Hello,

We sell teaching kits to schools and colleges from a catalogue. Teachers keep asking for a small walking robot on two legs, with no arms, that a pair of pupils can build, program in BASIC and strip again for the next class. Please design us a six-servo biped kit. We expect to sell 200 a year.

It should walk on a bench or hard floor in steps of at least 30 mm, for ten minutes on a charge. It must stand in our storage crates, so no more than 260 mm high and 170 mm wide, and weigh at most 1.2 kg with its battery. Allow another 50 g for sensors that pupils add at the front.

Some things are fixed; drawings are enclosed. The servos are the standard-size ones we stock: 6 V, 0.8 N m at stall, 60 degrees in 0.17 s, with a 22 mm round horn. Our ultrasonic sensor, a 45.7 x 22 mm board, goes on the front. Programs arrive over a nine-pin serial lead, and pupils want to try small circuits without soldering.

Pupils are hard on things. The robot will fall over daily, indoors, from its own height. Edges must be safe to handle. Servo, sensor and battery plugs must not fit each other's sockets. A school must be able to change a servo with hand tools.

Parts should cost us no more than 320 euros a kit, servos included. We have assembly benches, a drill press and a small lathe. Within an hour's drive there are firms for casting, moulding, machining, sheet work, printing, painting, woodwork and circuit boards, and we buy screws and bearings from the usual dealers.

Regards,
Purchasing, teaching kits

## Design

**What walking asks**

I size the legs at the brief's limits: 1.2 kg plus 50 g of sensors, or 12.3 N, all of it on one leg at every step. The robot must first move its weight sideways over one foot, then swing the other leg with its sole level.

**Where the six axes go**

Each leg gets hip pitch, knee pitch and ankle roll. The knee undoes the hip's swing, so the sole stays level from heel to toe.

Roll at the hip instead of the ankle loses: a foot fixed rigidly to a leaning leg stands on its edge. Pitch at the ankle instead of the knee would keep the sole level, but needs two crossed servos at each ankle and leaves a leg that cannot shorten.

The thigh is 72 mm between axes. With the hips swung 15 degrees each way, a step is 2 x 72 x sin 15° = 37 mm. A 58 mm thigh would only just make 30 mm.

**Getting the weight across**

The ankles stand 73 mm apart and the feet's inner edges 14.6 mm from the midline. One foot pushes with its outer edge. At 35 degrees of ankle roll it tips the robot by about 11 degrees. I estimate the weight at 100 mm above the ankles, so it moves about 20 mm and lands inside the other foot. At 25 degrees it would barely reach the edge, so the ankles get 35 degrees each way.

**Torque at each joint**

- Ankle: the floor cannot push further out than the foot's edge, 40 mm from the axis. 12.3 N x 40 mm = 0.49 N m.
- Knee: at full step it is 18.6 mm from the hip's line, and I estimate that boards, battery and bumpers pull the weight 12 mm back. 12.3 N x 31 mm = 0.38 N m.
- Hip: the same line passes 12 mm behind it. 12.3 N x 12 mm = 0.15 N m, and somewhat more for the leg's own weight.

The servo stalls at 0.8 N m. I count on 0.3 N m continuously, so the higher figures are for moments only. No move of the walk averages more than about 70 degrees a second, and the servo does 350.

**One joint, six times**

A horn alone would have to hold the hip against tilting. The robot less its standing leg weighs about 9 N, 74 mm inward of the horn: 0.67 N m on a 22 mm plastic disc. So every joint is a fork, with one arm on the horn and the other on a small flanged ball bearing in line with it.

Folded arms never stand exactly right. The bearing therefore slips into a 6.4 mm reamed seat and floats 0.4 mm each way, the horn alone locates the fork, and retaining compound fixes the bearing last. The servo's ear holes are 4.4 mm on M3 screws, so the spline can line up before the ears are tightened.

One servo holder and one U bracket serve all six joints. Two U brackets web to web make a thigh; a third makes the ankle's fork. The holder has a pivot hole for each hand.

**Sheet, because of the price**

That makes 1,200 holders and 1,200 U brackets a year. Moulding them would need two tools. At an assumed 4,000 euros each, that puts 40 euros on every kit of the first year, before any plastic. Laser cutting and folding need no tooling, so the price aim settles it.

Aluminium at 1.5 mm would halve the brackets' weight. I choose 1 mm stainless 304 because its screw holes stand repeated rebuilding and it needs no coating; the mass limit allows it. Tumbling takes off the sharp edges. Inside bend radii equal the sheet's thickness. The U bracket's arms are 46.75 mm high and 52 mm apart, so its second bend needs a gooseneck punch.

The horn's torque twists the U bracket's web. At the web's screw hole, 3 x 490 N mm / (18.3 x 1²) = 80 MPa, against about 120 MPa at yield in shear.

**The shin's step**

The knee servo stands upright behind its holder, so a folded angle joins that holder to the ankle's fork. With the weight at the very heel, its front screw sees 12.3 N x 67.5 mm = 0.83 N m. At 1.2 mm thick that is 201 MPa, just under yield at about 205; at 1 mm it would be 290. Of the steel pieces, only this one has thicker sheet so far.

**Feet**

Each foot is 62 x 106 mm with its outer edge folded up 11 mm, so the robot rolls on a bend instead of a cut edge. Heel and toe are alike, so one piece serves both legs. The holder's screws are countersunk in the sole.

**Body, battery and boards**

Ten minutes of walking at up to 1 A a servo is 6 A x 1/6 h = 1 Ah. AAA cells of about 800 mAh fall short. Five AA cells give 6 V and 1,600 mAh, or 16 minutes. They lie strapped in a folded tray above the hips, in a cradle of sintered nylon that keeps them off the steel; 200 cradles do not pay for a mould.

The controller board has a serial socket, a BASIC Stamp 2 module in a socket of its own, a small breadboard and a ten-way socket for jumper wires on 80 x 108 mm. The jumper socket carries eight of the module's 16 lines, 5 V and ground; servos and sensor take seven others. Upright on the tray it would reach 290 mm; flat over the battery it would bury the pack. It hangs behind the body on a 2 mm aluminium plate and 20 mm posts. A second board feeds the servos through fuses from the battery and lies in the gap between, where falls do not reach it. A step-up converter ahead of the 5 V regulator keeps the logic alive when six servos start together.

The serial socket stands 12.2 mm out from the controller and would take a backward fall first. So a rubber bumper 16 mm high sits on each of the board's corners, 3.8 mm past the socket, under the screw that holds the board.

**Leads and plugs**

Ankle and knee leads run up the inner side of each leg, with slack for every joint, and all six are tied at the back plate's stem. The ankles use the full 300 mm lead; the others are cut shorter. The sensor's plug is of a 2 mm series: 3.4 mm thick, so it cannot enter a servo socket's 2.8 mm mouth. A servo plug is 7.9 mm wide and the sensor socket's mouth 6.8 mm. The battery has its own two-pole connector, whose plug is 4 mm thick and enters neither of these. Its socket's mouth is 9 x 4 mm, but two 2 mm contact pins stand in it, 5 mm apart. They leave 3 mm between them and 1 mm beside them, so a servo or sensor plug, 7.9 or 6.6 mm wide, stops at their tips.

The sensor is sold with bare pins in front, which carry 5 V and would take a servo plug. We cut them off at their plastic bar on every sensor, spares included, when its lead is soldered on behind.

**Order of assembly**

The bearing, its screw and its thin nut go in while the holder is empty. Then the servo slides in, the horn is screwed to the fork, and the ears come last. Legs are built aside and bolted under the tray before the hip servos go in. Back plate, sensor, cradle, boards with their bumpers, and battery follow.

**Check against the brief**

- Height: met, 234 mm over the bumpers against 260. Width: met, 153 mm over the feet against 170.
- Mass: the pieces add up to 1,090 g, screws included. Leads may bring it near 1.12 kg, still inside 1.2; to be weighed.
- Step: met by geometry, 37 mm against 30.
- Bench and hard floor: to be tested. The soles are bare steel; if they slip, they need rubber pads.
- 50 g of sensors: included in every load above; walking with them is to be tested.
- Ten minutes: 16 on paper, to be tested.
- Servos, sensor, serial socket, BASIC and solderless circuits: met, with 22 mm horns, the 45.7 x 22 mm board in front, nine pins and 170 breadboard points.
- Plugs: met. None of the three goes into another's socket, and the sensor has no bare pins left in front.
- Safe edges: tumbled; to be checked by hand on first pieces.
- Servo change: met with screwdriver, spanner and cutters for the cable ties, if the old horn is kept: a new one's holes must be drilled out. A new hip or knee servo's lead is longer than its way, so the slack must be stowed, or the lead cut and crimped. The bearing stays where the first servo set it, so a horn that stands differently will flex the fork. The spread of horn heights in your stock must be measured, and if it is too wide, the ears need shims from the first build on, to add to for a low horn and take out for a high one.
- Falls: not yet met forward, to be tested backward. The controller's face is open, and a fall backward lands on its bumpers. A hard one may squeeze them until the serial socket strikes, or bend the plate's stem. Drop tests must settle the bumpers' thickness and the stem's before any kit is sold, and more of either adds weight at the back for the knees to carry. A forward fall lands on the sensor's transducers, 18.6 mm ahead of the tray's front wall. Nothing shields them yet, so a guard that reaches past them must be added.
- 320 euros: not costed. Shared brackets, no tooling and bought hardware serve it, but every piece must be priced before release.
- 200 a year: met, as no process needs more.
- Built and stripped by pupils: to be tested. The bearings stay glued in their forks, and the cable ties are cut each time.

Other weak spots: a jammed servo at full stall brings the U bracket's web to 131 MPa, past yield at the hole. It must go to 1.2 mm sheet, which gives 91 MPa and adds about 28 g a robot. The shin angle has almost no margin for a stumble onto the heel. It too needs thicker sheet: 1.5 mm would lower its 201 MPa to 129. There are no brakes, so the legs fold when the power is cut; the kit's instructions must tell pupils to hold the robot first.

design.py (build123d, millimetres) builds the pieces and their assembly, and ends with product, the parts list, where each made piece names the folder of its shop programs. Its other words: bodies: what moves as one, the first standing still; joins: how the copies of a body hold; joints: a tree, each at 0 in the pose drawn; flexible: thin and springy; cables: drawn only; order: each copy with the way it comes from, and how far; show: about six seconds of the product at work; yearly: how many are made in a year; spec: the ratings, loads, sizes and flows of such a product; drives: what moves each axis; tools: tool points with their payload; balances: it walks, flies, swims or balances. Part 1 of 2:

FILE: design.py
"""Bipedus 06: a six-servo walking biped of folded stainless sheet. It faces -y, so its right leg is at -x."""
import math

from build123d import *


# Sheet and threads
T = 1  # stainless sheet
KNUCKLE = 2 * T  # outside radius of a bend: inside it is one thickness
M3, M3_PITCH, M3_CLEAR = 3, 0.5, 3.2
SHORT, SENSOR_SCREW, NUT_H, THIN_NUT_H = 6, 10, 2.4, 1.5  # screw lengths, nut heights
FLUSH_HEAD, COUNTERSINK = 4, 4.3  # small-head countersunk screws lie flush in 1 mm sheet, and their cones centre them
WASHER_D, WASHER_T = 6, 0.8  # toothed washer of the lock nuts
PATTERN = 16.5  # circle of the four-hole pattern that all brackets and horns share
HALF = PATTERN / 2

# Standard-size servo: ears' underside on z = 0, output on the z axis, lead at +x
CASE_L, CASE_W, CASE_UP, CASE_DOWN = 40.4, 20, 9.5, 26.7
AXIS_END = 10.1  # output from the lead end
OFFSET = CASE_L / 2 - AXIS_END  # output from the case's middle
EARS_L, EARS_W, EAR_T = 54.5, 19, 2.5
EAR_PITCH, EAR_ROWS, EAR_HOLE, EAR_SLIT = 49.5, 10, 4.4, 1.3  # the ears are screwed down last, so their play on M3 lets the spline line up with the pivot
PAD_L, PAD_W, PAD_UP = 26, 17.5, 10.5  # raised roof over the gears
SLOPE_L, SLOPE_H = 5.5, 2  # the lid's sloping far end
BOSS_D, BOSS_UP = 13, 12.5
SEAMS = (-4.5, -21)  # between lid, middle and floor
LEAD_Z, GROMMET = -22, (2, 6.5, 3.6)
SPLINE_D, SPLINE_ROOT, SPLINE_TEETH, SPLINE_TOP = 5.9, 5.4, 25, 16.5  # 25T servo spline
SHAFT_FOOT, SHAFT_THREAD = 9.5, 6
HORN_D, HORN_T, HORN_TOP, HUB_D, HUB_FOOT, HORN_SEAT, HORN_RECESS = 22, 2, 19, 9, 13.3, 17.5, 6
HORN_RIBS, HORN_RIB = 4, (2.6, 1, 2.7)  # half sunk in the hub

# Pivot opposite each horn: flanged ball bearing FRW144, whose inner ring stands out on both sides.
# It slips into the arm from outside and floats there, so the horn alone locates the fork and the folds' scatter preloads nothing.
# Retaining compound fixes it in the arm once all screws are tight
BEARING_BORE, BEARING_D, BEARING_W, BEARING_FLANGE_D, BEARING_FLANGE_T = 3.175, 6.35, 2.38, 7.52, 0.58
INNER_RING_D, INNER_RING_OUT, OUTER_RING_BORE = 4.2, 0.4, 4.3
BEARING_SEAT, LEAD_IN = 6.4, 0.3  # reamed H7: 0.05 to 0.07 of play for the compound
BEARING_FLOAT = (BEARING_W - BEARING_FLANGE_T - T) / 2  # of the arm on the outer ring, each way
ARM_GAP = INNER_RING_OUT + BEARING_FLOAT  # arm to holder: the fork gives way so far while the servo slides in
INNER_RING_W = BEARING_W + 2 * INNER_RING_OUT

# U bracket
STRIP = 21.5  # width of the U bracket and the shin angle
FORK_W, FORK_H = 54, 36  # outside width; web to axis
FORK_MIDDLE = HORN_TOP + T - FORK_W / 2  # along the servo's axis

# Servo holder
HOLDER_L, HOLDER_H, HOLDER_WIDE = 56, 27, 24.5
SERVO_LIFT = 16.5  # servo's axis above the plate's outer face
WINDOW = CASE_L + 1  # between the tabs; also the flange's length
TONGUE_L, TONGUE_OUT, RELIEF = 36, 6, 2.5
PIVOT = FORK_W - HORN_TOP - 2 * T - ARM_GAP  # ear face to the flange's outer face; the pivot screw's tip stays 2.7 off the servo's floor
ROW_1 = 5  # ear face to the first row of holes
ROW_2 = ROW_1 + HALF
HOLDER_HOLES = [(-PATTERN, ROW_1), (0, ROW_1), (PATTERN, ROW_1), (-HALF, ROW_2), (HALF, ROW_2)]
TRIANGLE = [(0, ROW_1), (-HALF, ROW_2), (HALF, ROW_2)]  # the three that hold it on a foot or the tray
EDGE_R = 1

# Shin angle
ANGLE_UP = 22  # underside to the middle of the upright's pattern
ANGLE_T = 1.2  # this one strip carries the whole robot's pitching moment
ANGLE_FRONT, ANGLE_REAR = SERVO_LIFT + ANGLE_T, 14

# Foot
FOOT_L = 106
FOOT_IN, FOOT_OUT, FOOT_RIM = 32, 30, 11  # pattern to inner edge and to the rim's outer face; rim's height
FOOT_R_IN, FOOT_R_OUT, RIM_R = 14, 8, 5
RIM_L = FOOT_L - 2 * FOOT_R_OUT
FOOT_HOLE, FOOT_HOLE_X, FOOT_ROW = 15, 13, 19
FOOT_HOLES = [(x, k * FOOT_ROW) for x in (-FOOT_HOLE_X, FOOT_HOLE_X) for k in (-2, -1, 1, 2)]
SOLE_SCREWS = [(-HALF, 0), (HALF, 0), (0, -HALF), (0, HALF)]  # countersunk from below; a left and a right foot each use three

# Skeleton
LEG_GAP = 15
EAR_X = LEG_GAP / 2 + FORK_W - T - HORN_TOP
ANKLE_X = EAR_X - ROW_1
ANKLE_Z = T + SERVO_LIFT
KNEE_Z = ANKLE_Z + FORK_H + ANGLE_UP + HALF + OFFSET
HIP_Z = KNEE_Z + 2 * FORK_H
DECK_Z = HIP_Z + SERVO_LIFT

# Ultrasonic sensor, Parallax PING)))
SENSOR_L, SENSOR_H, PCB_T = 45.7, 22, 1.6
SENSOR_UP = 15  # its middle above the deck
SENSOR_GAP = 5  # spacers between it and the wall
SENSOR_HOLES = [(-20.3, -8.25), (20.3, 8.25)]
CAN_D, CAN_BORE, CAN_H, CAN_PITCH, GAUZE_DEEP = 16, 13.2, 12, 25.4, 1
SENSOR_PIN_ROW, SENSOR_PIN_TIP, SENSOR_TAIL = -8.5, -12.3, 2  # the pins are cut off at their bar, so that no servo plug fits them
PIN, PIN_PITCH, PIN_HOLE, PIN_TAIL = 0.64, 2.54, 1, 3  # 2.54 mm headers

# Body tray
TRAY_W, TRAY_H, TRAY_FRONT, TRAY_R = 76, 25, -11, 2
TRAY_REAR, REAR_WALL_W = 40, 40
CREST_W, CREST_H = 47, 26.5  # the front wall behind the sensor
PORT_W, PORT_H, PORT_UP = 10, 7, 8  # window behind the sensor's pins: their joints lie open, and the lead's plug passes it
ACCESS_HOLE = 6  # in the front wall, for the back screws' driver and then the sensor lead's tie
LOBE_W, LOBE_R = 16, 3  # floor under the outer holder screws
TRAY_HOLES = [(s * (EAR_X - v), OFFSET + u) for s in (-1, 1) for u, v in TRIANGLE]
BACK_SCREW_X, BACK_SCREW_UP = 9, 20

# Battery: five AA cells (IEC HR6, 14.5 x 50.5), three below and two above, with tabs, end insulators and sleeve
CELL_D, SLEEVE, PACK_L = 14.5, 0.2, 53
PACK_R, PACK_W = CELL_D / 2 + SLEEVE, 3 * CELL_D + 2 * SLEEVE
STRAP_W, STRAP_T = 15, 1  # over the pack and under the tray's floor, between the hips
PACK_Y = TRAY_REAR - T - STRAP_T - PACK_W / 2
STRAP_SLOT, STRAP_PITCH = (STRAP_W + 3, 2), 34

# Battery cradle: keeps the cells and their ends off the steel
CRADLE_T, CRADLE_END, CRADLE_H, CRADLE_REAR_H = 1, 2, 13, 5  # floor and front wall, end walls; their height, and the rear's
CRADLE_PLAY, CRADLE_END_PLAY, CRADLE_LUG = 0.2, 0.5, 3

# Back plate
BACK_W, BACK_H, BACK_T, BACK_Z, BACK_CHAMFER = 80, 108, 2, 178.5, 4
STEM_W, TOP_BAR, BOTTOM_BAR, STEM_R = 30, 14, 17, 2
CORNER_HOLES = [(x, y) for x in (-35, 35) for y in (-49.5, 49.5)]  # countersunk for the posts' screws
HANG_HOLE, HANG_AT = 6, (0, 49)
TIE_HOLE, TIE_AT = 4, (4, -34.5)
BACK_SCREWS = [(s * BACK_SCREW_X, DECK_Z + BACK_SCREW_UP - BACK_Z) for s in (-1, 1)]

# Boards, in their own coordinates (x runs toward the robot's right). The motor board lies in the gap between back plate and controller,
# where no fall reaches it
POST_L, SPACER_L, HEX_AF = 20, 12, 5.5
BOARD_R = 3
MOTOR_BOARD_W, MOTOR_BOARD_H, MOTOR_BOARD_UP = 60, 54, 10
MOTOR_BOARD_HOLES = [(x, y) for x in (-10, 10) for y in (-22.5, 22.5)]
HEADER_X, HEADER_ROWS, SUPPLY_ROW = 19, (8, -3, -14), 20  # rows for hip, knee and ankle; for battery and sensor
SUPPLY_AT = (-17.5, SUPPLY_ROW)
STACK_PINS, STACK_Y, SOCKET_H = 10, -13.5, 8.5
HEADER_BODY, HEADER_BACK, PLUG_SEAT = (9.5, 10, 5), 1, 3.5
PLUG, PLUG_KEY, PLUG_GRIP = (14, 7.9, 2.6), (7, 1, 1.2), 0.04  # its contacts close tighter than the pins
# The sensor's 5 V plug is of another series than the servos' 6 V ones, and neither enters the other's socket: JST PH, S3B-PH-K and PHR-3
PH_AT, PH_PITCH, PH_PIN, PH_HOLE, PH_PLAY = (23, SUPPLY_ROW), 2, 0.5, 0.75, 0.2
PH_BODY, PH_BACK, PH_CHEEK, PH_SEAT = (6, 7.9, 4.8), 0.25, (1.6, 0.7), 1.4
PH_PLUG, PH_FLANGE, PH_KEY = (6.85, 6.6, 3.4), (1, 7.8, 4.5), (2.6, 0.55)
XT_PITCH, XT_PIN, XT_HOLE, XT_BODY, XT_BACK, XT_SEAT, XT_PLUG_L = 5, 1.6, 1.9, (11, 10.2, 5.2), 2, 7, 11
XT_LUG_X, XT_LUG_PITCH = 10, 11  # its two soldered anchors
XT_CONTACT, XT_CONTACT_L = 2, 5  # the pins in its mouth, which keep the servos' and the sensor's plugs out
SERIAL_AT, SERIAL_PITCH = (0, 45.5), 25  # DE-9 socket (IEC 60807) and its two fixing holes
SERIAL_FLANGE, SERIAL_NOSE, SERIAL_STEP = (30.8, 12.5, 6), (16.3, 7.9, 6.2), (2.77, 2.84)
SERIAL_PINS = [((k - (count - 1) / 2) * SERIAL_STEP[0], s * SERIAL_STEP[1] / 2) for count, s in ((5, 1), (4, -1)) for k in range(count)]
BREADBOARD, BREADBOARD_AT = (45, 34.5, 8.5), (-3.5, -35)
FIELD, FIELD_AT, FIELD_HOLE = (18, 8), (BREADBOARD_AT[0], -32), 0.8  # spare solder pads: columns and rows
MODULE_AT, MODULE_PINS, MODULE_ROWS, MODULE_SEAT = (0, 14), 12, 15.24, 4.3  # BASIC Stamp 2: pins in a row, between rows, socket's height
MODULE_BODY, MODULE_CHIPS, MODULE_PIN, MODULE_PIN_L = (30.4, 16, PCB_T), (22, 8, 2), 0.5, 3
JUMPER_AT = (24, BREADBOARD_AT[1])  # upright beside the breadboard
BUMPER_D, BUMPER_H, BUMPER_SEAT, BUMPER_RECESS = 12, 16, 4, 6.5  # stands out past the serial socket; its screw's head lies deep inside

# Leads and ties
WIRE_D, BATTERY_WIRE_D, SENSOR_WIRE_D = 1.3, 2, 1
SERVO_LEAD = 300  # as sold; hip and knee leads are cut to their ways before the plugs are crimped on
TIE_W, TIE_T, TIE_HEAD = 2.5, 1, (3.6, 5, 4.7)
TIE_UP = 24  # thigh ties above the knee axis
THIGH_BUNDLE, STEM_BUNDLE, SENSOR_BUNDLE = (4, 12), (9, 4.6), (1.1, 3.4)

LOW = (Align.CENTER, Align.CENTER, Align.MIN)
HIGH = (Align.CENTER, Align.CENTER, Align.MAX)


def span(x0, x1, y0, y1, mode=Mode.PRIVATE):
    """A rectangle between two x and two y."""
    return Pos((x0 + x1) / 2, (y0 + y1) / 2) * Rectangle(abs(x1 - x0), abs(y1 - y0), mode=mode)


def channel(a, b, high, t=T):
    """Section of sheet that lies on y = 0 from a to b, with both ends bent up to that height."""
    with BuildSketch() as section:
        with Locations(((a + b) / 2, 0)):
            RectangleRounded(b - a, 2 * high, 2 * t, align=(Align.CENTER, Align.MIN))
        with Locations(((a + b) / 2, t)):
            RectangleRounded(b - a - 2 * t, 2 * high, t, align=(Align.CENTER, Align.MIN), mode=Mode.SUBTRACT)
        add(span(a, b, 0, high), mode=Mode.INTERSECT)
    return section.sketch


def pin_row(count):
    return [(k - (count - 1) / 2) * PIN_PITCH for k in range(count)]


# ---- Made pieces


def make_servo_holder():
    """Plate on z = 0; the servo's ears lie on the tabs at y = 0, and the pivot is in the flange opposite."""
    with BuildPart() as holder:
        with BuildSketch(Plane.YZ):
            add(channel(0, PIVOT, HOLDER_H))
        extrude(amount=HOLDER_L / 2, both=True)
        with BuildSketch():  # window between the tabs, and the steps beside the flange
            add(span(-WINDOW / 2, WINDOW / 2, 0, RELIEF))
            for s in (-1, 1):
                add(span(s * WINDOW / 2, s * HOLDER_L / 2, HOLDER_WIDE, PIVOT))
        extrude(amount=HOLDER_H, mode=Mode.SUBTRACT)
        fillet(holder.edges().filter_by(Axis.Y).group_by(Axis.Z)[-1], EDGE_R)
        with BuildSketch() as tongue:
            add(span(-TONGUE_L / 2, TONGUE_L / 2, -TONGUE_OUT, RELIEF))
            fillet(tongue.vertices().group_by(Axis.Y)[0], EDGE_R)
        extrude(amount=T)
        with Locations(*HOLDER_HOLES):
            Hole(M3_CLEAR / 2)
        with BuildSketch(Plane.XZ):
            with Locations((0, SERVO_LIFT)), GridLocations(EAR_PITCH, EAR_ROWS, 2, 2):
                Circle(M3_CLEAR / 2)
        extrude(amount=-T, mode=Mode.SUBTRACT)
        with BuildSketch(Plane.XZ.offset(-PIVOT)):  # a pivot hole for a left and for a right joint
            with Locations((-OFFSET, SERVO_LIFT), (OFFSET, SERVO_LIFT)):
                Circle(M3_CLEAR / 2)
        extrude(amount=T, mode=Mode.SUBTRACT)
    return holder.part


def make_u_bracket():
    """Web on z = 0. The arm at +x is screwed to the horn; the one at -x carries the bearing."""
    with BuildPart() as fork:
        with BuildSketch(Plane.XZ):
            add(channel(-FORK_W / 2, FORK_W / 2, FORK_H + STRIP / 2))
        extrude(amount=STRIP / 2, both=True)
        with BuildSketch(Plane.YZ):
            SlotCenterToCenter(2 * FORK_H, STRIP, rotation=90)
            with Locations((0, FORK_H)):
                Circle(BEARING_SEAT / 2, mode=Mode.SUBTRACT)
                with GridLocations(0, PATTERN, 1, 2):
                    Circle(M3_CLEAR / 2, mode=Mode.SUBTRACT)
        extrude(amount=FORK_W, both=True, mode=Mode.INTERSECT)
        chamfer(fork.faces().sort_by(Axis.X)[0].inner_wires().sort_by(SortBy.LENGTH)[-1].edges(), LEAD_IN)
        with GridLocations(PATTERN, 0, 2, 1):
            Hole(M3_CLEAR / 2)
    return fork.part


def make_shin_angle():
    """The short leg lies on the shin's U bracket, the upright on the knee holder."""
    with BuildPart() as angle:
        with BuildSketch(Plane.YZ):
            add(channel(-ANGLE_FRONT, 2 * ANGLE_FRONT, ANGLE_UP + STRIP / 2, ANGLE_T))
        extrude(amount=STRIP / 2, both=True)
        with BuildSketch():
            with Locations((0, -ANGLE_FRONT)):
                SlotOverall(2 * (ANGLE_FRONT + ANGLE_REAR), STRIP, rotation=90)
        extrude(amount=2 * ANGLE_UP, mode=Mode.INTERSECT)
        with BuildSketch(Plane.XZ):
            SlotCenterToCenter(2 * ANGLE_UP, STRIP, rotation=90)
            with Locations((0, ANGLE_UP)), PolarLocations(HALF, 4):
                Circle(M3_CLEAR / 2, mode=Mode.SUBTRACT)
        extrude(amount=2 * ANGLE_FRONT, both=True, mode=Mode.INTERSECT)
        with Locations((0, 0, ANGLE_T)), GridLocations(0, PATTERN, 1, 2):
            CounterSinkHole(M3_CLEAR / 2, COUNTERSINK / 2, ANGLE_T, 90)
    return angle.part


def foot_sole():
    """The flat of the foot, up to the rim's bend."""
    with BuildSketch() as sole:
        add(span(-FOOT_IN, FOOT_OUT - KNUCKLE, -FOOT_L / 2, FOOT_L / 2))
        fillet(sole.vertices().group_by(Axis.X)[0], FOOT_R_IN)
        fillet(sole.vertices().group_by(Axis.X)[-1], FOOT_R_OUT)
        with Locations(*FOOT_HOLES):
            Circle(FOOT_HOLE / 2, mode=Mode.SUBTRACT)
    return sole.sketch


def make_foot():
    """Heel and toe are alike, so the one piece serves both legs with its rim outward."""
    with BuildPart() as foot:
        with BuildSketch(Plane.XZ):
            add(channel(-FOOT_OUT, FOOT_OUT, FOOT_RIM))
            add(span(FOOT_OUT - KNUCKLE, FOOT_OUT, 0, FOOT_RIM), mode=Mode.INTERSECT)
        extrude(amount=RIM_L / 2, both=True)
        fillet(foot.edges().filter_by(Axis.X).group_by(Axis.Z)[-1], RIM_R)
        extrude(foot_sole(), amount=T)
        with Locations(Plane.YX), Locations(*SOLE_SCREWS):
            CounterSinkHole(M3_CLEAR / 2, COUNTERSINK / 2, T, 90)
    return foot.part


def tray_front():
    """The front wall's outline, from the deck upward."""
    with BuildSketch() as wall:
        add(span(-TRAY_W / 2, TRAY_W / 2, 0, TRAY_H))
        fillet(wall.vertices().group_by(Axis.Y)[-1], TRAY_R)
        add(span(-CREST_W / 2, CREST_W / 2, 0, CREST_H))
        fillet(wall.vertices().group_by(Axis.Y)[-1], EDGE_R)
        with Locations((0, PORT_UP)):
            RectangleRounded(PORT_W, PORT_H, TRAY_R, mode=Mode.SUBTRACT)
        with Locations((0, SENSOR_UP)), Locations(*SENSOR_HOLES):
            Circle(M3_CLEAR / 2, mode=Mode.SUBTRACT)
        with Locations((-BACK_SCREW_X, BACK_SCREW_UP), (BACK_SCREW_X, BACK_SCREW_UP)):
            Circle(ACCESS_HOLE / 2, mode=Mode.SUBTRACT)
    return wall.sketch


def tray_rear():
    with BuildSketch() as wall:
        add(span(-REAR_WALL_W / 2, REAR_WALL_W / 2, 0, TRAY_H))
        fillet(wall.vertices().group_by(Axis.Y)[-1], TRAY_R)
    return wall.sketch


def tray_floor():
    """The floor between the two bends."""
    with BuildSketch() as floor:
        add(span(-TRAY_W / 2, TRAY_W / 2, TRAY_FRONT + KNUCKLE, TRAY_REAR - KNUCKLE))
        fillet(floor.vertices().group_by(Axis.Y)[-1], LOBE_R)
        with Locations((0, OFFSET)):
            RectangleRounded(2 * EAR_X, LOBE_W, LOBE_R)
        with Locations((0, PACK_Y)), GridLocations(0, STRAP_PITCH, 1, 2):
            SlotOverall(*STRAP_SLOT, mode=Mode.SUBTRACT)
    return floor.sketch


def make_body_tray():
    """Its eight screws are countersunk from inside, so nothing stands out beside the battery."""
    with BuildPart() as tray:
        extrude(tray_floor(), amount=T)
        for outline, wide, face, inward in ((tray_front(), TRAY_W, TRAY_FRONT, 1), (tray_rear(), REAR_WALL_W, TRAY_REAR, -1)):
            with BuildSketch(Plane.YZ):  # the bend
                add(channel(TRAY_FRONT, TRAY_REAR, TRAY_H))
                add(span(face, face + inward * KNUCKLE, 0, KNUCKLE), mode=Mode.INTERSECT)
            extrude(amount=wide / 2, both=True)
            with BuildSketch(Plane.XZ.offset(-face)):  # the wall above it
                add(outline)
                add(span(-wide, wide, 0, KNUCKLE), mode=Mode.SUBTRACT)
            extrude(amount=-inward * T)
        with Locations((0, 0, T)), Locations(*TRAY_HOLES):
            CounterSinkHole(M3_CLEAR / 2, COUNTERSINK / 2, T, 90)
        with Locations(Plane.XZ.offset(T - TRAY_REAR)), Locations((-BACK_SCREW_X, BACK_SCREW_UP), (BACK_SCREW_X, BACK_SCREW_UP)):
            CounterSinkHole(M3_CLEAR / 2, COUNTERSINK / 2, T, 90)
    return tray.part


def make_battery_cradle():
    """A trough under the whole pack. Its end walls fit between the tray's walls, and two lugs embrace the rear one."""
    front, rear = TRAY_FRONT + T + CRADLE_PLAY - PACK_Y, TRAY_REAR - T - CRADLE_PLAY - PACK_Y
    side, end = PACK_W / 2 + CRADLE_PLAY, PACK_L / 2 + CRADLE_END_PLAY
    with BuildPart() as cradle:
        with BuildSketch(Plane.YZ) as block:
            add(span(front, rear, 0, CRADLE_H))
            chamfer(block.vertices().group_by(Axis.Y)[0], T)  # clears the tray's bends
        extrude(amount=end + CRADLE_END, both=True)
        with BuildSketch(Plane.YZ):
            with Locations((0, CRADLE_T)):
                RectangleRounded(2 * side, 2 * CRADLE_H, PACK_R, align=(Align.CENTER, Align.MIN))
            add(span(0, rear, CRADLE_REAR_H, CRADLE_H))
            add(span(front, -side - CRADLE_T, 0, CRADLE_H))  # room for the sensor's nut and lead
        extrude(amount=end, both=True, mode=Mode.SUBTRACT)
        chamfer([e for e in cradle.edges().filter_by(Axis.Y).group_by(Axis.Z)[-1] if abs(e.center().X) < end + CRADLE_END / 2 and e.length > side], CRADLE_END / 4)
        with BuildSketch():
            for s in (-1, 1):
                add(span(s * (REAR_WALL_W / 2 + CRADLE_PLAY), s * (end + CRADLE_END), rear - T, rear + CRADLE_LUG))
        extrude(amount=CRADLE_REAR_H)
        with BuildSketch():  # the strap's ways down to the slots
            for s in (-1, 1):
                add(span(-STRAP_SLOT[0] / 2, STRAP_SLOT[0] / 2, s * (STRAP_PITCH / 2 - STRAP_SLOT[1]), s * PACK_W))
        extrude(amount=CRADLE_H, mode=Mode.SUBTRACT)
    return cradle.part


def back_outline():
    """An I: two bars that carry the controller's posts, and a stem that the leads pass."""
    with BuildSketch() as plate:
        for low, high in ((-BACK_H / 2, BOTTOM_BAR - BACK_H / 2), (BACK_H / 2 - TOP_BAR, BACK_H / 2)):
            add(span(-BACK_W / 2, BACK_W / 2, low, high))
        chamfer(plate.vertices(), BACK_CHAMFER)
        Rectangle(STEM_W, BACK_H)
        fillet([v for v in plate.vertices() if abs(v.X) < STEM_W and abs(v.Y) < BACK_H / 2 - 1], STEM_R)
        with Locations(HANG_AT):
            Circle(HANG_HOLE / 2, mode=Mode.SUBTRACT)
        with Locations(TIE_AT):
            Circle(TIE_HOLE / 2, mode=Mode.SUBTRACT)
        with Locations(*BACK_SCREWS):
            Circle(M3_CLEAR / 2, mode=Mode.SUBTRACT)
    return plate.sketch


def make_back_plate():
    with BuildPart() as plate:
        extrude(back_outline(), amount=BACK_T)
        with Locations((0, 0, BACK_T)), Locations(*CORNER_HOLES):
            CounterSinkHole(M3_CLEAR / 2, COUNTERSINK / 2, BACK_T, 90)
    return plate.part


def make_controller_board():
    with BuildPart() as board:
        with BuildSketch():
            RectangleRounded(BACK_W, BACK_H, BOARD_R)
        extrude(amount=PCB_T)
        with Locations(*CORNER_HOLES, *[(x, y + MOTOR_BOARD_UP) for x, y in MOTOR_BOARD_HOLES]):
            Hole(M3_CLEAR / 2)
        with Locations(SERIAL_AT):
            with GridLocations(SERIAL_PITCH, 0, 2, 1):
                Hole(M3_CLEAR / 2)
            with Locations(*SERIAL_PINS):
                Hole(PIN_HOLE / 2)
        with Locations(*[(x, MOTOR_BOARD_UP + STACK_Y) for x in pin_row(STACK_PINS)]):
            Hole(PIN_HOLE / 2)
        with Locations(FIELD_AT), GridLocations(PIN_PITCH, PIN_PITCH, *FIELD):
            Hole(FIELD_HOLE / 2)
        with Locations(MODULE_AT), GridLocations(PIN_PITCH, MODULE_ROWS, MODULE_PINS, 2):
            Hole(PIN_HOLE / 2)
        with Locations(JUMPER_AT), GridLocations(0, PIN_PITCH, 1, STACK_PINS):
            Hole(PIN_HOLE / 2)
    return board.part


# The servos' three-pin sockets: right and left hip, knee and ankle
HEADERS = [(s * HEADER_X, y) for y in HEADER_ROWS for s in (1, -1)]


def make_motor_board():
    with BuildPart() as board:
        with BuildSketch():
            RectangleRounded(MOTOR_BOARD_W, MOTOR_BOARD_H, BOARD_R)
        extrude(amount=PCB_T)
        with Locations(*MOTOR_BOARD_HOLES):
            Hole(M3_CLEAR / 2)
        with Locations(*[(x, STACK_Y) for x in pin_row(STACK_PINS)], *[(x, y + k) for x, y in HEADERS for k in pin_row(3)]):
            Hole(PIN_HOLE / 2)
        with Locations(PH_AT), GridLocations(0, PH_PITCH, 1, 3):
            Hole(PH_HOLE / 2)
        with Locations(SUPPLY_AT), GridLocations(0, XT_PITCH, 1, 2):
            Hole(XT_HOLE / 2)
        with Locations((SUPPLY_AT[0] - XT_LUG_X, SUPPLY_ROW)), GridLocations(0, XT_LUG_PITCH, 1, 2):
            Hole(PIN_HOLE / 2)
    return board.part


# ---- Bought pieces


def make_servo_case():
    far, near = AXIS_END - CASE_L, AXIS_END
    with BuildPart() as case:
        with BuildSketch(Plane.XZ):
            Polygon((far, -CASE_DOWN), (near, -CASE_DOWN), (near, CASE_UP - 1), (near - 1, CASE_UP), (far + SLOPE_L, CASE_UP), (far, CASE_UP - SLOPE_H), align=None)
        extrude(amount=CASE_W / 2, both=True)
        with BuildSketch(Plane.XY.offset(-CASE_DOWN)), Locations((-OFFSET, 0)):
            RectangleRounded(CASE_L, CASE_W, 1.2)
        extrude(amount=CASE_DOWN + CASE_UP, mode=Mode.INTERSECT)
        chamfer(case.faces().sort_by(Axis.Z)[0].edges(), 0.5)
        for z in SEAMS:
            with BuildSketch(Plane.XY.offset(z)), Locations((-OFFSET, 0)):
                Rectangle(CASE_L + 1, CASE_W + 1)
                RectangleRounded(CASE_L - 0.4, CASE_W - 0.4, 1, mode=Mode.SUBTRACT)
            extrude(amount=0.25, mode=Mode.SUBTRACT)
        with BuildSketch(), Locations((-OFFSET, 0)):  # ears, with open holes
            RectangleRounded(EARS_L, EARS_W, 2)
            with GridLocations(EAR_PITCH, EAR_ROWS, 2, 2):
                Circle(EAR_HOLE / 2, mode=Mode.SUBTRACT)
            with GridLocations(EARS_L, EAR_ROWS, 2, 2):
                Rectangle(EAR_HOLE, EAR_SLIT, mode=Mode.SUBTRACT)
        extrude(amount=EAR_T)
        with BuildSketch(Plane.XZ), Locations((-OFFSET, EAR_T)):  # a rib on each ear
            Trapezoid(EARS_L - 2, 1.8, 17, align=(Align.CENTER, Align.MIN))
        extrude(amount=0.6, both=True)
        with BuildSketch(Plane.XY.offset(CASE_UP - 1)):
            with Locations((1.5 - PAD_L / 2, 0)):
                RectangleRounded(PAD_L, PAD_W, 1)
            Circle(PAD_W / 2)
        extrude(amount=PAD_UP - CASE_UP + 1)
        with Locations((0, 0, PAD_UP)):
            Cone(BOSS_D / 2 + 1, BOSS_D / 2 - 1, BOSS_UP - PAD_UP, align=LOW)
        with Locations((0, 0, SHAFT_FOOT)):
            Cylinder(SPLINE_D / 2 + 0.03, BOSS_UP, align=LOW, mode=Mode.SUBTRACT)
        with Locations((near + GROMMET[0] / 2 - 0.25, 0, LEAD_Z)):
            Box(GROMMET[0] + 0.5, *GROMMET[1:])
        with Locations((-OFFSET, 0, -CASE_DOWN)), GridLocations(CASE_L - 5.4, CASE_W - 5.4, 2, 2):  # heads of the four case screws
            Cylinder(1.8, 0.6, align=HIGH)
    return case.part


def spline(play=0.0):
    """25 teeth on 5.9: the usual standard-servo spline."""
    with BuildSketch() as teeth:
        radii = [SPLINE_D / 2 + play, SPLINE_ROOT / 2 + play] * SPLINE_TEETH
        Polygon(*[Vector(r, 0).rotate(Axis.Z, k * 180 / SPLINE_TEETH) for k, r in enumerate(radii)], align=None)
    return teeth.sketch


def make_servo_output():
    with BuildPart() as shaft:
        with Locations((0, 0, SHAFT_FOOT)):
            Cylinder(SPLINE_D / 2, HUB_FOOT - SHAFT_FOOT, align=LOW)
        with BuildSketch(Plane.XY.offset(HUB_FOOT)):
            add(spline())
        extrude(amount=SPLINE_TOP - HUB_FOOT)
        with Locations((0, 0, SPLINE_TOP)):
            Cylinder(M3 / 2, SHAFT_THREAD, align=HIGH, mode=Mode.SUBTRACT)
    return shaft.part


def make_servo_horn():  # its four holes come smaller, and the builder drills them out
    with BuildPart() as horn:
        with Locations((0, 0, HORN_TOP)):
            Cylinder(HORN_D / 2, HORN_T, align=HIGH)
            Cylinder(HUB_D / 2, HORN_TOP - HUB_FOOT, align=HIGH)
        chamfer(horn.edges().group_by(Axis.Z)[0] + horn.edges().group_by(Axis.Z)[-1], 0.5)  # the rim's leads it in behind the arm
        with Locations((0, 0, HORN_TOP - HORN_T)), PolarLocations(HUB_D / 2, HORN_RIBS, 45):
            Box(*HORN_RIB, align=HIGH)
        with BuildSketch(Plane.XY.offset(HUB_FOOT)):
            add(spline(0.01))
        extrude(amount=SPLINE_TOP - HUB_FOOT, mode=Mode.SUBTRACT)
        with Locations((0, 0, HORN_TOP)):
            CounterBoreHole(M3_CLEAR / 2, HORN_RECESS / 2, HORN_TOP - HORN_SEAT)
            with PolarLocations(HALF, 4):
                Hole(M3_CLEAR / 2)
    return horn.part


def make_pan_screw(length):
    """ISO 7045 M3."""
    head_r, head_h, rim, crown = 2.8, 2.4, 1.1, 1.6
    with BuildPart() as screw:
        with BuildSketch(Plane.XZ):
            with BuildLine():
                Polyline((crown, head_h), (0, head_h), (0, -length), (M3 / 2 - 0.35, -length), (M3 / 2, 0.35 - length), (M3 / 2, 0), (head_r, 0), (head_r, rim))
                RadiusArc((head_r, rim), (crown, head_h), -2)
            make_face()
        revolve(axis=Axis.Z)
        for plane in (Plane.XZ, Plane.YZ):  # cross recess
            with BuildSketch(plane):
                Polygon((-0.5, 0.7), (0.5, 0.7), (1.5, head_h), (-1.5, head_h), align=None)
            extrude(amount=0.35, both=True, mode=Mode.SUBTRACT)
    return screw.part


def make_hexagon(high):
    """Hexagon of 5.5 across flats with turned ends, tapped M3: nuts and spacers."""
    with BuildPart() as nut:
        Cylinder(HEX_AF / 2 + 0.5, high, align=LOW)
        chamfer(nut.edges().filter_by(GeomType.CIRCLE), 0.4, 0.55)
        with BuildSketch():
            RegularPolygon(HEX_AF / 2, 6, major_radius=False)
            Circle(M3 / 2, mode=Mode.SUBTRACT)
        extrude(amount=high, mode=Mode.INTERSECT)
    return nut.part


def make_lock_nut():
    """M3 nut with a captive toothed washer, which lies on z = 0."""
    with BuildPart() as nut:
        Cylinder(WASHER_D / 2, WASHER_T, align=LOW)
        Hole(M3_CLEAR / 2)
        with Locations((0, 0, WASHER_T)):
            add(make_hexagon(NUT_H))
    return nut.part


def make_flush_screw(length):
    """M3 with a small 90 degree head, whose top is on z = 0."""
    rim, neck = (COUNTERSINK - FLUSH_HEAD) / 2, (COUNTERSINK - M3) / 2
    with BuildPart() as screw:
        with BuildSketch(Plane.XZ):
            Polygon((0, 0), (0, -length), (M3 / 2 - 0.35, -length), (M3 / 2, 0.35 - length), (M3 / 2, -neck), (FLUSH_HEAD / 2, -rim), (FLUSH_HEAD / 2, 0), align=None)
        revolve(axis=Axis.Z)
        for plane in (Plane.XZ, Plane.YZ):  # cross recess
            with BuildSketch(plane):
                Polygon((-0.4, -1.4), (0.4, -1.4), (1.2, 0), (-1.2, 0), align=None)
            extrude(amount=0.25, both=True, mode=Mode.SUBTRACT)
    return screw.part


def make_ring(outside, bore, high):
    with BuildPart() as ring:
        Cylinder(outside / 2, high, align=LOW)
        Hole(bore / 2)
    return ring.part


def make_bearing_outer():
    with BuildPart() as ring:
        Cylinder(BEARING_D / 2, BEARING_W, align=LOW)
        chamfer(ring.edges().group_by(Axis.Z)[0], 0.15)
        with Locations((0, 0, BEARING_W)):
            Cylinder(BEARING_FLANGE_D / 2, BEARING_FLANGE_T, align=HIGH)
        Hole(OUTER_RING_BORE / 2)
    return ring.part


def make_sensor_board():
    with BuildPart() as board:
        Box(SENSOR_L, SENSOR_H, PCB_T, align=LOW)
        with Locations(*SENSOR_HOLES):
            Hole(M3_CLEAR / 2)
        with Locations(*[(x, SENSOR_PIN_ROW) for x in pin_row(3)]):
            Hole(PIN_HOLE / 2)
        with Locations((0, 5.5, PCB_T)):  # activity lamp
            Box(3.2, 2.6, 1.2, align=LOW)
        with GridLocations(21, 0, 2, 1):  # amplifier and timer chips
            Box(9, 4, 1.6, align=HIGH)
    return board.part


def make_sensor_can():
    with BuildPart() as can:
        Cylinder(CAN_D / 2, CAN_H, align=LOW)
        fillet(can.edges().group_by(Axis.Z)[-1], 0.6)
        with Locations((0, 0, CAN_H)):
            Cylinder(CAN_BORE / 2, 2 * GAUZE_DEEP, align=HIGH, mode=Mode.SUBTRACT)
    return can.part


def make_sensor_gauze():
    with BuildPart() as gauze:
        with Locations((0, 0, CAN_H - GAUZE_DEEP)):
            Cylinder(CAN_BORE / 2, GAUZE_DEEP, align=HIGH)
        with Locations((0, 0, CAN_H - GAUZE_DEEP)):  # the cone of the transducer behind it
            Cone(4, 3.5, 0.3, align=LOW)
    return gauze.part


def make_sensor_pin():
    top = PCB_T + PIN_PITCH / 2
    with BuildPart() as pin:
        with Locations((0, SENSOR_PIN_ROW, top + PIN / 2)):
            Box(PIN, PIN, top + PIN / 2 + SENSOR_TAIL, align=HIGH)
        with Locations((0, SENSOR_PIN_ROW, top)):
            Box(PIN, SENSOR_PIN_ROW - SENSOR_PIN_TIP, PIN, align=(Align.CENTER, Align.MAX, Align.CENTER))
    return pin.part


def make_sensor_bar():
    with BuildPart() as bar:
        with Locations((0, SENSOR_PIN_ROW - PIN_PITCH, PCB_T + PIN_PITCH / 2)):
            Box(3 * PIN_PITCH, PIN_PITCH, PIN_PITCH)
            with GridLocations(PIN_PITCH, 0, 3, 1):
                Box(PIN, PIN_PITCH, PIN, mode=Mode.SUBTRACT)
    return bar.part


def pack_section():
    with BuildSketch() as section:
        with Locations((0, PACK_R)):
            Trapezoid(2 * CELL_D, CELL_D * math.sin(math.radians(60)), 60, align=(Align.CENTER, Align.MIN))
        offset(amount=PACK_R)
    return section.sketch


def make_battery():
    with BuildPart() as pack:
        with BuildSketch(Plane.YZ):
            add(pack_section())
        extrude(amount=PACK_L / 2, both=True)
        fillet(pack.faces().filter_by(Axis.X).edges(), 1)
    return pack.part


def make_battery_strap():
    """Over the pack, in under its flanks, down through the tray's two slots and across below its floor."""
    with BuildSketch() as inside:
        add(pack_section())
        with Locations((0, -CRADLE_T - T)):
            Rectangle(STRAP_PITCH - STRAP_SLOT[1], PACK_R, align=(Align.CENTER, Align.MIN))
    with BuildPart() as strap:
        with BuildSketch(Plane.YZ):
            offset(inside.sketch, amount=STRAP_T)
            add(inside.sketch, mode=Mode.SUBTRACT)
        extrude(amount=STRAP_W / 2, both=True)
    return strap.part


def make_tie(inside, head_at):
    """A tie drawn tight round that outline, with its head at the -x side and its tail cut off."""
    with BuildPart() as tie:
        with BuildSketch():
            offset(inside, amount=TIE_T)
            add(inside, mode=Mode.SUBTRACT)
        extrude(amount=TIE_W / 2, both=True)
        with Locations(head_at):
            Box(*TIE_HEAD, align=(Align.MAX, Align.CENTER, Align.CENTER))
        fillet(tie.faces().sort_by(Axis.X)[0].edges(), 0.6)
    return tie.part


def over_bundle(wide, bundle):
    """Outline round a strip of sheet, from x = 0, and the leads that lie on it."""
    with BuildSketch() as inside:
        add(span(0, T, -wide / 2, wide / 2))
        Polygon((T, -wide / 2), (T + bundle[0], -bundle[1] / 2), (T + bundle[0], bundle[1] / 2), (T, wide / 2), align=None)
    return inside.sketch


def make_thigh_tie():
    """Round the U bracket's inner arm and two leads."""
    return make_tie(over_bundle(STRIP, THIGH_BUNDLE), (-TIE_T / 2, -STRIP / 4, 0))


TIE_X = TIE_AT[0] + TIE_HOLE / 2 - 0.5  # where the strap bears in the back plate's hole


def make_stem_tie():
    """Through the back plate, whose front is on y = 0, and round the stem's edge and six leads."""
    with BuildSketch() as inside:
        add(span(0, STEM_W / 2 - TIE_X, -STEM_BUNDLE[1], BACK_T))
    return make_tie(inside.sketch, (-TIE_T / 2, -TIE_HEAD[1] / 2 - 0.5, 0))


def make_sensor_tie():
    """Through the front wall's two holes; it closes over the sensor's lead inside the tray, which is at -x."""
    wide = 2 * BACK_SCREW_X - ACCESS_HOLE + 1
    return make_tie(Pos(T, 0) * Rot(0, 0, 180) * over_bundle(wide, SENSOR_BUNDLE), (0, wide / 2, 0))


def make_header():
    """Shrouded right-angle header, three pins at 2.54, mouth toward +x, with a keyway in its roof."""
    length, wide, high = HEADER_BODY
    with BuildPart() as header:
        with Locations((HEADER_BACK, 0, 0)):
            Box(length, wide, high, align=(Align.MIN, Align.CENTER, Align.MIN))
        with Locations((PLUG_SEAT, 0, high / 2)):
            Box(length, PLUG[1] + 0.2, PLUG[2] + 0.2, align=(Align.MIN, Align.CENTER, Align.CENTER), mode=Mode.SUBTRACT)
            with Locations((0, PIN_PITCH, 0)):
                Box(length, PLUG_KEY[1] + 0.2, high, align=(Align.MIN, Align.CENTER, Align.MIN), mode=Mode.SUBTRACT)
        with Locations((0, 0, high / 2)), GridLocations(0, PIN_PITCH, 1, 3):
            Box(length, PIN, PIN, align=(Align.MIN, Align.CENTER, Align.CENTER))
        with Locations((0, 0, (high + PIN) / 2)), GridLocations(0, PIN_PITCH, 1, 3):
            Box(PIN, PIN, (high + PIN) / 2 + PIN_TAIL, align=HIGH)
    return header.part


def make_plug():
    with BuildPart() as plug:
        with Locations((PLUG_SEAT, 0, HEADER_BODY[2] / 2)):
            Box(*PLUG, align=(Align.MIN, Align.CENTER, Align.CENTER))
            with Locations((0, PIN_PITCH, PLUG[2] / 2)):
                Box(*PLUG_KEY, align=(Align.MIN, Align.CENTER, Align.MIN))
            with GridLocations(0, PIN_PITCH, 1, 3):
                Box(PLUG[0] / 2, PIN - PLUG_GRIP, PIN - PLUG_GRIP, align=(Align.MIN, Align.CENTER, Align.CENTER), mode=Mode.SUBTRACT)
    return plug.part


def make_sensor_socket():
    """JST PH side-entry header, three pins at 2, mouth toward +x, with a keyway in its roof."""
    length, wide, high = PH_BODY
    with BuildPart() as socket:
        with Locations((PH_BACK, 0, 0)):
            Box(length, wide, high, align=(Align.MIN, Align.CENTER, Align.MIN))
            with GridLocations(0, wide - PH_CHEEK[1], 1, 2):  # cheeks beside the pins' bends
                Box(*PH_CHEEK, high, align=(Align.MAX, Align.CENTER, Align.MIN))
        with Locations((PH_SEAT, 0, high / 2)):
            Box(length, PH_PLUG[1] + PH_PLAY, PH_PLUG[2] + PH_PLAY, align=(Align.MIN, Align.CENTER, Align.CENTER), mode=Mode.SUBTRACT)
            Box(length, PH_KEY[0] + PH_PLAY, high, align=(Align.MIN, Align.CENTER, Align.MIN), mode=Mode.SUBTRACT)
        with Locations((0, 0, high / 2)), GridLocations(0, PH_PITCH, 1, 3):
            Box(PH_SEAT + PH_PLUG[0] / 2, PH_PIN, PH_PIN, align=(Align.MIN, Align.CENTER, Align.CENTER))
        with Locations((0, 0, (high + PH_PIN) / 2)), GridLocations(0, PH_PITCH, 1, 3):
            Box(PH_PIN, PH_PIN, (high + PH_PIN) / 2 + PIN_TAIL, align=HIGH)
    return socket.part


def make_sensor_plug():
    """JST PH housing: a rib on top is its key, and a flange at the wires' end its grip."""
    with BuildPart() as plug:
        with Locations((PH_SEAT, 0, PH_BODY[2] / 2)):
            Box(*PH_PLUG, align=(Align.MIN, Align.CENTER, Align.CENTER))
            with Locations((0, 0, PH_PLUG[2] / 2)):
                Box(PH_PLUG[0], *PH_KEY, align=(Align.MIN, Align.CENTER, Align.MIN))
            with Locations((PH_PLUG[0], 0, 0)):
                Box(*PH_FLANGE, align=(Align.MAX, Align.CENTER, Align.CENTER))
            with GridLocations(0, PH_PITCH, 1, 3):
                Box(PH_PLUG[0] - 2 * PH_FLANGE[0], PH_PIN - PLUG_GRIP, PH_PIN - PLUG_GRIP, align=(Align.MIN, Align.CENTER, Align.CENTER), mode=Mode.SUBTRACT)
    return plug.part


def xt_section(less):
    """The XT30 outline: one side's corners are cut off, so it goes in one way only."""
    with BuildSketch() as section:
        with Locations((0, XT_BODY[2] / 2)):
            Rectangle(XT_BODY[1] - 2 * less, XT_BODY[2] - 2 * less)
        chamfer(section.vertices().group_by(Axis.X)[0], 1.5 - less / 2)
    return section.sketch


def make_battery_socket():
    with BuildPart() as socket:
        with BuildSketch(Plane.YZ.offset(XT_BACK)):
            add(xt_section(0))
        extrude(amount=XT_BODY[0])
        with BuildSketch(Plane.YZ.offset(XT_SEAT)):
            add(xt_section(0.6))
        extrude(amount=XT_BODY[0], mode=Mode.SUBTRACT)
        with Locations((0, 0, -PIN_TAIL)), GridLocations(0, XT_PITCH, 1, 2):
            Cylinder(XT_PIN / 2, PIN_TAIL + XT_BODY[2] / 2, align=LOW)
        with Locations((-XT_PIN / 2, 0, XT_BODY[2] / 2)), GridLocations(0, XT_PITCH, 1, 2):
            Box(XT_BACK + XT_PIN, XT_PIN + 0.4, XT_PIN, align=(Align.MIN, Align.CENTER, Align.CENTER))
        with Locations((XT_LUG_X, 0, -PIN_TAIL)), GridLocations(0, XT_LUG_PITCH, 1, 2):
            Cylinder(0.45, PIN_TAIL + XT_BODY[2] / 2 + 1, align=LOW)
        with BuildSketch(Plane.YZ.offset(XT_SEAT)):
            with Locations((0, XT_BODY[2] / 2)), GridLocations(XT_PITCH, 0, 2, 1):
                Circle(XT_CONTACT / 2)
        extrude(amount=XT_CONTACT_L)
    return socket.part


def make_battery_plug():
    mouth = XT_BACK + XT_BODY[0]
    with BuildPart() as plug:
        with BuildSketch(Plane.YZ.offset(XT_SEAT)):
            add(xt_section(0.6 - PLUG_GRIP / 2))
        extrude(amount=mouth - XT_SEAT)
        with BuildSketch(Plane.YZ.offset(mouth)):
            add(xt_section(0))
        extrude(amount=XT_SEAT + XT_PLUG_L - mouth)
        with BuildSketch(Plane.YZ.offset(XT_SEAT)):
            with Locations((0, XT_BODY[2] / 2)), GridLocations(XT_PITCH, 0, 2, 1):
                Circle(XT_CONTACT / 2 + 0.05)
        extrude(amount=mouth - XT_SEAT, mode=Mode.SUBTRACT)
    return plug.part


def make_stack_socket():
    with BuildPart() as socket:
        Box(STACK_PINS * PIN_PITCH, PIN_PITCH, SOCKET_H, align=LOW)
        with GridLocations(PIN_PITCH, 0, STACK_PINS, 1):
            Box(PIN, PIN, PIN_TAIL, align=HIGH)
        with Locations((0, 0, SOCKET_H)), GridLocations(PIN_PITCH, 0, STACK_PINS, 1):
            Box(0.9, 0.9, 6.5, align=HIGH, mode=Mode.SUBTRACT)
    return socket.part


def make_stack_header():
    """The motor board's face is z = 0, and the pins point to -z."""
    with BuildPart() as header:
        Box(STACK_PINS * PIN_PITCH, PIN_PITCH, PIN_PITCH, align=HIGH)
        with Locations((0, 0, PIN_TAIL)), GridLocations(PIN_PITCH, 0, STACK_PINS, 1):
            Box(PIN, PIN, PIN_TAIL + PIN_PITCH + 6, align=HIGH)
    return header.part


def make_serial_socket():
    """Upright DE-9 socket with two board pegs and two jack posts."""
    with BuildPart() as socket:
        with BuildSketch():
            RectangleRounded(*SERIAL_FLANGE[:2], 1)
        extrude(amount=SERIAL_FLANGE[2])
        with BuildSketch(Plane.XY.offset(SERIAL_FLANGE[2])) as nose:
            Trapezoid(SERIAL_NOSE[0] + 0.8, SERIAL_NOSE[1], 80, rotation=180)
            fillet(nose.vertices(), 2.5)
            with Locations(*SERIAL_PINS):
                Circle(0.55, mode=Mode.SUBTRACT)
        extrude(amount=SERIAL_NOSE[2])
        with BuildSketch(Plane.XY.offset(SERIAL_FLANGE[2])), GridLocations(SERIAL_PITCH, 0, 2, 1):
            RegularPolygon(2.4, 6, major_radius=False)
            Circle(1.4, mode=Mode.SUBTRACT)
        extrude(amount=4.8)
        with Locations(*SERIAL_PINS):
            Cylinder(PIN / 2, PIN_TAIL, align=HIGH)
        with GridLocations(SERIAL_PITCH, 0, 2, 1):
            Cylinder(M3 / 2, PIN_TAIL, align=HIGH)
    return socket.part


def make_breadboard():
    with BuildPart() as block:
        with BuildSketch():
            RectangleRounded(*BREADBOARD[:2], 1.5)
        extrude(amount=BREADBOARD[2])
        with BuildSketch(Plane.XY.offset(BREADBOARD[2])):
            Rectangle(BREADBOARD[0] - 4, PIN_PITCH)
            with GridLocations(0, 7 * PIN_PITCH, 1, 2), GridLocations(PIN_PITCH, PIN_PITCH, 17, 5):
                Rectangle(1, 1)
        extrude(amount=-2, mode=Mode.SUBTRACT)
    return block.part


def make_module_socket():
    """24-pin DIP socket: a frame with two rows of contacts."""
    length = MODULE_PINS * PIN_PITCH
    with BuildPart() as socket:
        Box(length, MODULE_ROWS + PIN_PITCH, MODULE_SEAT, align=LOW)
        Box(length - 2 * PIN_PITCH, MODULE_ROWS - PIN_PITCH, MODULE_SEAT, align=LOW, mode=Mode.SUBTRACT)
        with GridLocations(PIN_PITCH, MODULE_ROWS, MODULE_PINS, 2):
            Box(PIN, PIN, PIN_TAIL, align=HIGH)
        with Locations((0, 0, MODULE_SEAT)), GridLocations(PIN_PITCH, MODULE_ROWS, MODULE_PINS, 2):
            Box(MODULE_PIN - PLUG_GRIP, MODULE_PIN - PLUG_GRIP, MODULE_PIN_L + 0.5, align=HIGH, mode=Mode.SUBTRACT)
    return socket.part


def make_basic_module():
    """Its board lies on the socket at z = 0."""
    with BuildPart() as module:
        Box(*MODULE_BODY, align=LOW)
        with Locations((0, 0, PCB_T)):
            Box(*MODULE_CHIPS, align=LOW)
        with GridLocations(PIN_PITCH, MODULE_ROWS, MODULE_PINS, 2):
            Box(MODULE_PIN, MODULE_PIN, MODULE_PIN_L, align=HIGH)
    return module.part


def make_bumper():
    with BuildPart() as bumper:
        Cylinder(BUMPER_D / 2, BUMPER_H, align=LOW)
        fillet(bumper.edges().group_by(Axis.Z)[-1], 1)
        with Locations((0, 0, BUMPER_H)):
            CounterBoreHole(M3_CLEAR / 2, BUMPER_RECESS / 2, BUMPER_H - BUMPER_SEAT)
    return bumper.part


# ---- Places

X, Y, Z = Vector(1, 0, 0), Vector(0, 1, 0), Vector(0, 0, 1)
SIDES = {"right": -1, "left": 1}
FLIP = Rot(180, 0, 0)


class Axle:
    """One of the six joints. at: on its axis, in the ears' plane; out: toward the horn; lead: toward the servo's lead;
    lift: from the holder's plate to the servo; web: from the axis to the U bracket's web."""

    def __init__(self, name, holder_body, fork_body, at, out, lead, lift, web):
        self.name, self.holder_body, self.fork_body = name, holder_body, fork_body
        self.at, self.out, self.lead, self.lift, self.web = at, out, lead, lift, web
        self.servo = Location(Plane(at, lead, out))
        self.horn = Location(Plane(at, web, out))
        self.holder = Location(Plane(at - lead * OFFSET - lift * SERVO_LIFT, lift.cross(out), lift))
        self.fork = Location(Plane(at + out * FORK_MIDDLE + web * FORK_H, out, -web))
        self.pivot = Location(Plane(at - out * PIVOT, web, -out))  # on the flange's outer face


HIPS = [Axle(f"{side} hip", "body", f"{side} thigh", Vector(s * EAR_X, 0, HIP_Z), X * s, -Y, -Z, -Z) for side, s in SIDES.items()]
KNEES = [Axle(f"{side} knee", f"{side} shin", f"{side} thigh", Vector(s * EAR_X, 0, KNEE_Z), X * s, Z, Y, Z) for side, s in SIDES.items()]
ANKLES = [Axle(f"{side} ankle", f"{side} foot", f"{side} shin", Vector(s * ANKLE_X, FORK_MIDDLE, ANKLE_Z), -Y, X * -s, Z, Z) for side, s in SIDES.items()]
AXLES = HIPS + KNEES + ANKLES

EAR_SCREWS = [(-OFFSET + s * EAR_PITCH / 2, -s * EAR_ROWS / 2) for s in (1, -1)]  # two of the four holes, diagonally
ANGLES = [Pos(s * ANKLE_X, 0, ANKLE_Z + FORK_H) for s in SIDES.values()]
FEET = [Pos(s * (ANKLE_X + OFFSET), FORK_MIDDLE + ROW_2, 0) * Rot(0, 0, 90 - 90 * s) for s in SIDES.values()]
TRAY = Pos(0, 0, DECK_Z)
CRADLE = TRAY * Pos(0, PACK_Y, T)
PACK = CRADLE * Pos(0, 0, CRADLE_T)
SENSOR = Location(Plane((0, TRAY_FRONT - SENSOR_GAP, DECK_Z + SENSOR_UP), X, -Y))
BACK = Location(Plane((0, TRAY_REAR + BACK_T, BACK_Z), X, -Y))
CONTROLLER = Location(Plane((0, TRAY_REAR + BACK_T + POST_L, BACK_Z), -X, Y))
MOTOR_BOARD = CONTROLLER * Pos(0, MOTOR_BOARD_UP, -SPACER_L - PCB_T)
SOCKETS = [MOTOR_BOARD * Pos(x, y, PCB_T) * Rot(0, 0, 0 if x > 0 else 180) for x, y in HEADERS]
SENSOR_SOCKET = MOTOR_BOARD * Pos(*PH_AT, PCB_T)
SUPPLY = MOTOR_BOARD * Pos(*SUPPLY_AT, PCB_T) * Rot(0, 0, 180)
STEM_TIE = Vector(TIE_X, TRAY_REAR, BACK_Z + TIE_AT[1])

# Bolted joints: where the screw's head bears, and the grip to the nut
BOLTS = {
    "Ear": ([a.servo * Pos(x, y, EAR_T) for a in AXLES for x, y in EAR_SCREWS], EAR_T + T),
    "Horn": ([a.horn * Pos(x, 0, HORN_TOP + T) * Rot(0, 0, 30) for a in AXLES for x in (-HALF, HALF)], HORN_T + T),
    "Pivot": ([a.pivot * Pos(0, 0, INNER_RING_W) for a in AXLES], INNER_RING_W + T),
    "Thigh": ([a.fork * Pos(x, 0, T) for a in HIPS for x in (-HALF, HALF)], 2 * T),
    "Knee": ([p * Pos(0, -ANGLE_FRONT, ANGLE_UP + z) * Rot(90, 0, 0) for p in ANGLES for z in (-HALF, HALF)], ANGLE_T + T),
    "Shin": ([p * Pos(0, y, ANGLE_T) for p in ANGLES for y in (-HALF, HALF)], ANGLE_T + T),
    "Foot": ([a.holder * Pos(x, y, -T) * FLIP for a in ANKLES for x, y in TRIANGLE], 2 * T),
    "Tray": ([TRAY * Pos(x, y, T) for x, y in TRAY_HOLES], 2 * T),
    "Back": ([BACK * Pos(x, y, BACK_T + T) for x, y in BACK_SCREWS], BACK_T + T),
    "Sensor": ([SENSOR * Pos(x, y, PCB_T) for x, y in SENSOR_HOLES], PCB_T + SENSOR_GAP + T),
}


def screws(name):
    return BOLTS[name][0]


def nuts(name):
    return [p * Pos(0, 0, -BOLTS[name][1]) * FLIP for p in screws(name)]


if __name__ == "__main__":
    holder, fork, angle, foot = make_servo_holder(), make_u_bracket(), make_shin_angle(), make_foot()
    case, output, horn = make_servo_case(), make_servo_output(), make_servo_horn()
    screw, flush_screw, sensor_screw = make_pan_screw(SHORT), make_flush_screw(SHORT), make_pan_screw(SENSOR_SCREW)
    nut, thin_nut, lock_nut = make_hexagon(NUT_H), make_hexagon(THIN_NUT_H), make_lock_nut()
    outer, inner = make_bearing_outer(), make_ring(INNER_RING_D, BEARING_BORE, INNER_RING_W)
    post, spacer, sleeve = make_hexagon(POST_L), make_hexagon(SPACER_L), make_ring(6, M3_CLEAR, SENSOR_GAP)
    can, gauze, pin = make_sensor_can(), make_sensor_gauze(), make_sensor_pin()
    header, plug, tie, bumper = make_header(), make_plug(), make_thigh_tie(), make_bumper()
    assembly = Compound(children=[
        TRAY * make_body_tray(),  # Body tray-1
        *[a.holder * holder for a in AXLES],  # Servo holder
        *[a.fork * fork for a in AXLES],  # U bracket
        *[p * angle for p in ANGLES],  # Shin angle
        *[p * foot for p in FEET],  # Foot
        BACK * make_back_plate(),  # Back plate-1
        CONTROLLER * make_controller_board(),  # Controller board-1
        MOTOR_BOARD * make_motor_board(),  # Motor board-1
        *[a.servo * case for a in AXLES],  # Servo case
        *[a.horn * output for a in AXLES],  # Servo output
        *[a.horn * horn for a in AXLES],  # Servo horn
        *[a.horn * Pos(0, 0, HORN_SEAT) * screw for a in AXLES],  # Spline screw
        *[a.pivot * Pos(0, 0, INNER_RING_OUT) * outer for a in AXLES],  # Bearing outer ring
        *[a.pivot * inner for a in AXLES],  # Bearing inner ring
        *[p * screw for p in screws("Pivot")],  # Pivot screw
        *[p * thin_nut for p in nuts("Pivot")],  # Pivot nut
        *[p * screw for p in screws("Ear")],  # Ear screw
        *[p * Rot(0, 0, 30) * nut for p in nuts("Ear")],  # Ear nut
        *[p * screw for p in screws("Horn")],  # Horn screw
        *[p * nut for p in nuts("Horn")],  # Horn nut
        *[p * screw for p in screws("Thigh")],  # Thigh screw
        *[p * nut for p in nuts("Thigh")],  # Thigh nut
        *[p * flush_screw for p in screws("Shin")],  # Shin screw
        *[p * lock_nut for p in nuts("Shin")],  # Shin nut
        *[p * screw for p in screws("Knee")],  # Knee screw
        *[p * lock_nut for p in nuts("Knee")],  # Knee nut
        *[p * flush_screw for p in screws("Tray")],  # Tray screw
        *[p * lock_nut for p in nuts("Tray")],  # Tray nut
        *[p * flush_screw for p in screws("Back")],  # Back screw
        *[p * nut for p in nuts("Back")],  # Back nut
        *[p * flush_screw for p in screws("Foot")],  # Foot screw
        *[p * lock_nut for p in nuts("Foot")],  # Foot nut
        SENSOR * make_sensor_board(),  # Sensor board-1
        *[SENSOR * Pos(s * CAN_PITCH / 2, 0, PCB_T) * can for s in (-1, 1)],  # Sensor transducer
        *[SENSOR * Pos(s * CAN_PITCH / 2, 0, PCB_T) * gauze for s in (-1, 1)],  # Sensor gauze
        *[SENSOR * Pos(x, 0, 0) * pin for x in pin_row(3)],  # Sensor pin
        SENSOR * make_sensor_bar(),  # Sensor pin bar-1
        *[SENSOR * Pos(x, y, -SENSOR_GAP) * sleeve for x, y in SENSOR_HOLES],  # Sensor spacer
        *[p * sensor_screw for p in screws("Sensor")],  # Sensor screw
        *[p * nut for p in nuts("Sensor")],  # Sensor nut
        *[BACK * Pos(x, y, BACK_T) * flush_screw for x, y in CORNER_HOLES],  # Plate screw
        *[CONTROLLER * Pos(x, y, -POST_L) * post for x, y in CORNER_HOLES],  # Controller post
        *[CONTROLLER * Pos(x, y, PCB_T) * bumper for x, y in CORNER_HOLES],  # Bumper
        *[CONTROLLER * Pos(x, y, PCB_T + BUMPER_SEAT) * sensor_screw for x, y in CORNER_HOLES],  # Controller screw
        *[MOTOR_BOARD * Pos(x, y, PCB_T) * spacer for x, y in MOTOR_BOARD_HOLES],  # Board spacer
        *[CONTROLLER * Pos(x, y + MOTOR_BOARD_UP, PCB_T) * screw for x, y in MOTOR_BOARD_HOLES],  # Spacer screw
        *[MOTOR_BOARD * Pos(x, y, 0) * FLIP * screw for x, y in MOTOR_BOARD_HOLES],  # Motor board screw
        CONTROLLER * Pos(0, MOTOR_BOARD_UP + STACK_Y, 0) * FLIP * make_stack_socket(),  # Stacking socket-1
        MOTOR_BOARD * Pos(0, STACK_Y, PCB_T) * FLIP * make_stack_header(),  # Stacking header-1
        CONTROLLER * Pos(*SERIAL_AT, PCB_T) * make_serial_socket(),  # Serial socket-1
        CONTROLLER * Pos(*BREADBOARD_AT, PCB_T) * make_breadboard(),  # Breadboard-1
        CONTROLLER * Pos(*MODULE_AT, PCB_T) * make_module_socket(),  # Module socket-1
        CONTROLLER * Pos(*MODULE_AT, PCB_T + MODULE_SEAT) * make_basic_module(),  # BASIC module-1
        CONTROLLER * Pos(*JUMPER_AT, PCB_T) * Rot(0, 0, 90) * make_stack_socket(),  # Jumper socket-1
        *[p * header for p in SOCKETS],  # Lead header
        *[p * plug for p in SOCKETS],  # Lead plug
        SENSOR_SOCKET * make_sensor_socket(),  # Sensor socket-1
        SENSOR_SOCKET * make_sensor_plug(),  # Sensor plug-1
        SUPPLY * make_battery_socket(),  # Battery socket-1
        SUPPLY * make_battery_plug(),  # Battery plug-1
        CRADLE * make_battery_cradle(),  # Battery cradle-1
        PACK * make_battery(),  # Battery pack-1
        PACK * make_battery_strap(),  # Battery strap-1
        *[Pos(s * LEG_GAP / 2, 0, KNEE_Z + TIE_UP) * Rot(0, 90 - 90 * s, 0) * tie for s in SIDES.values()],  # Thigh tie
        Pos(STEM_TIE) * make_stem_tie(),  # Stem tie-1
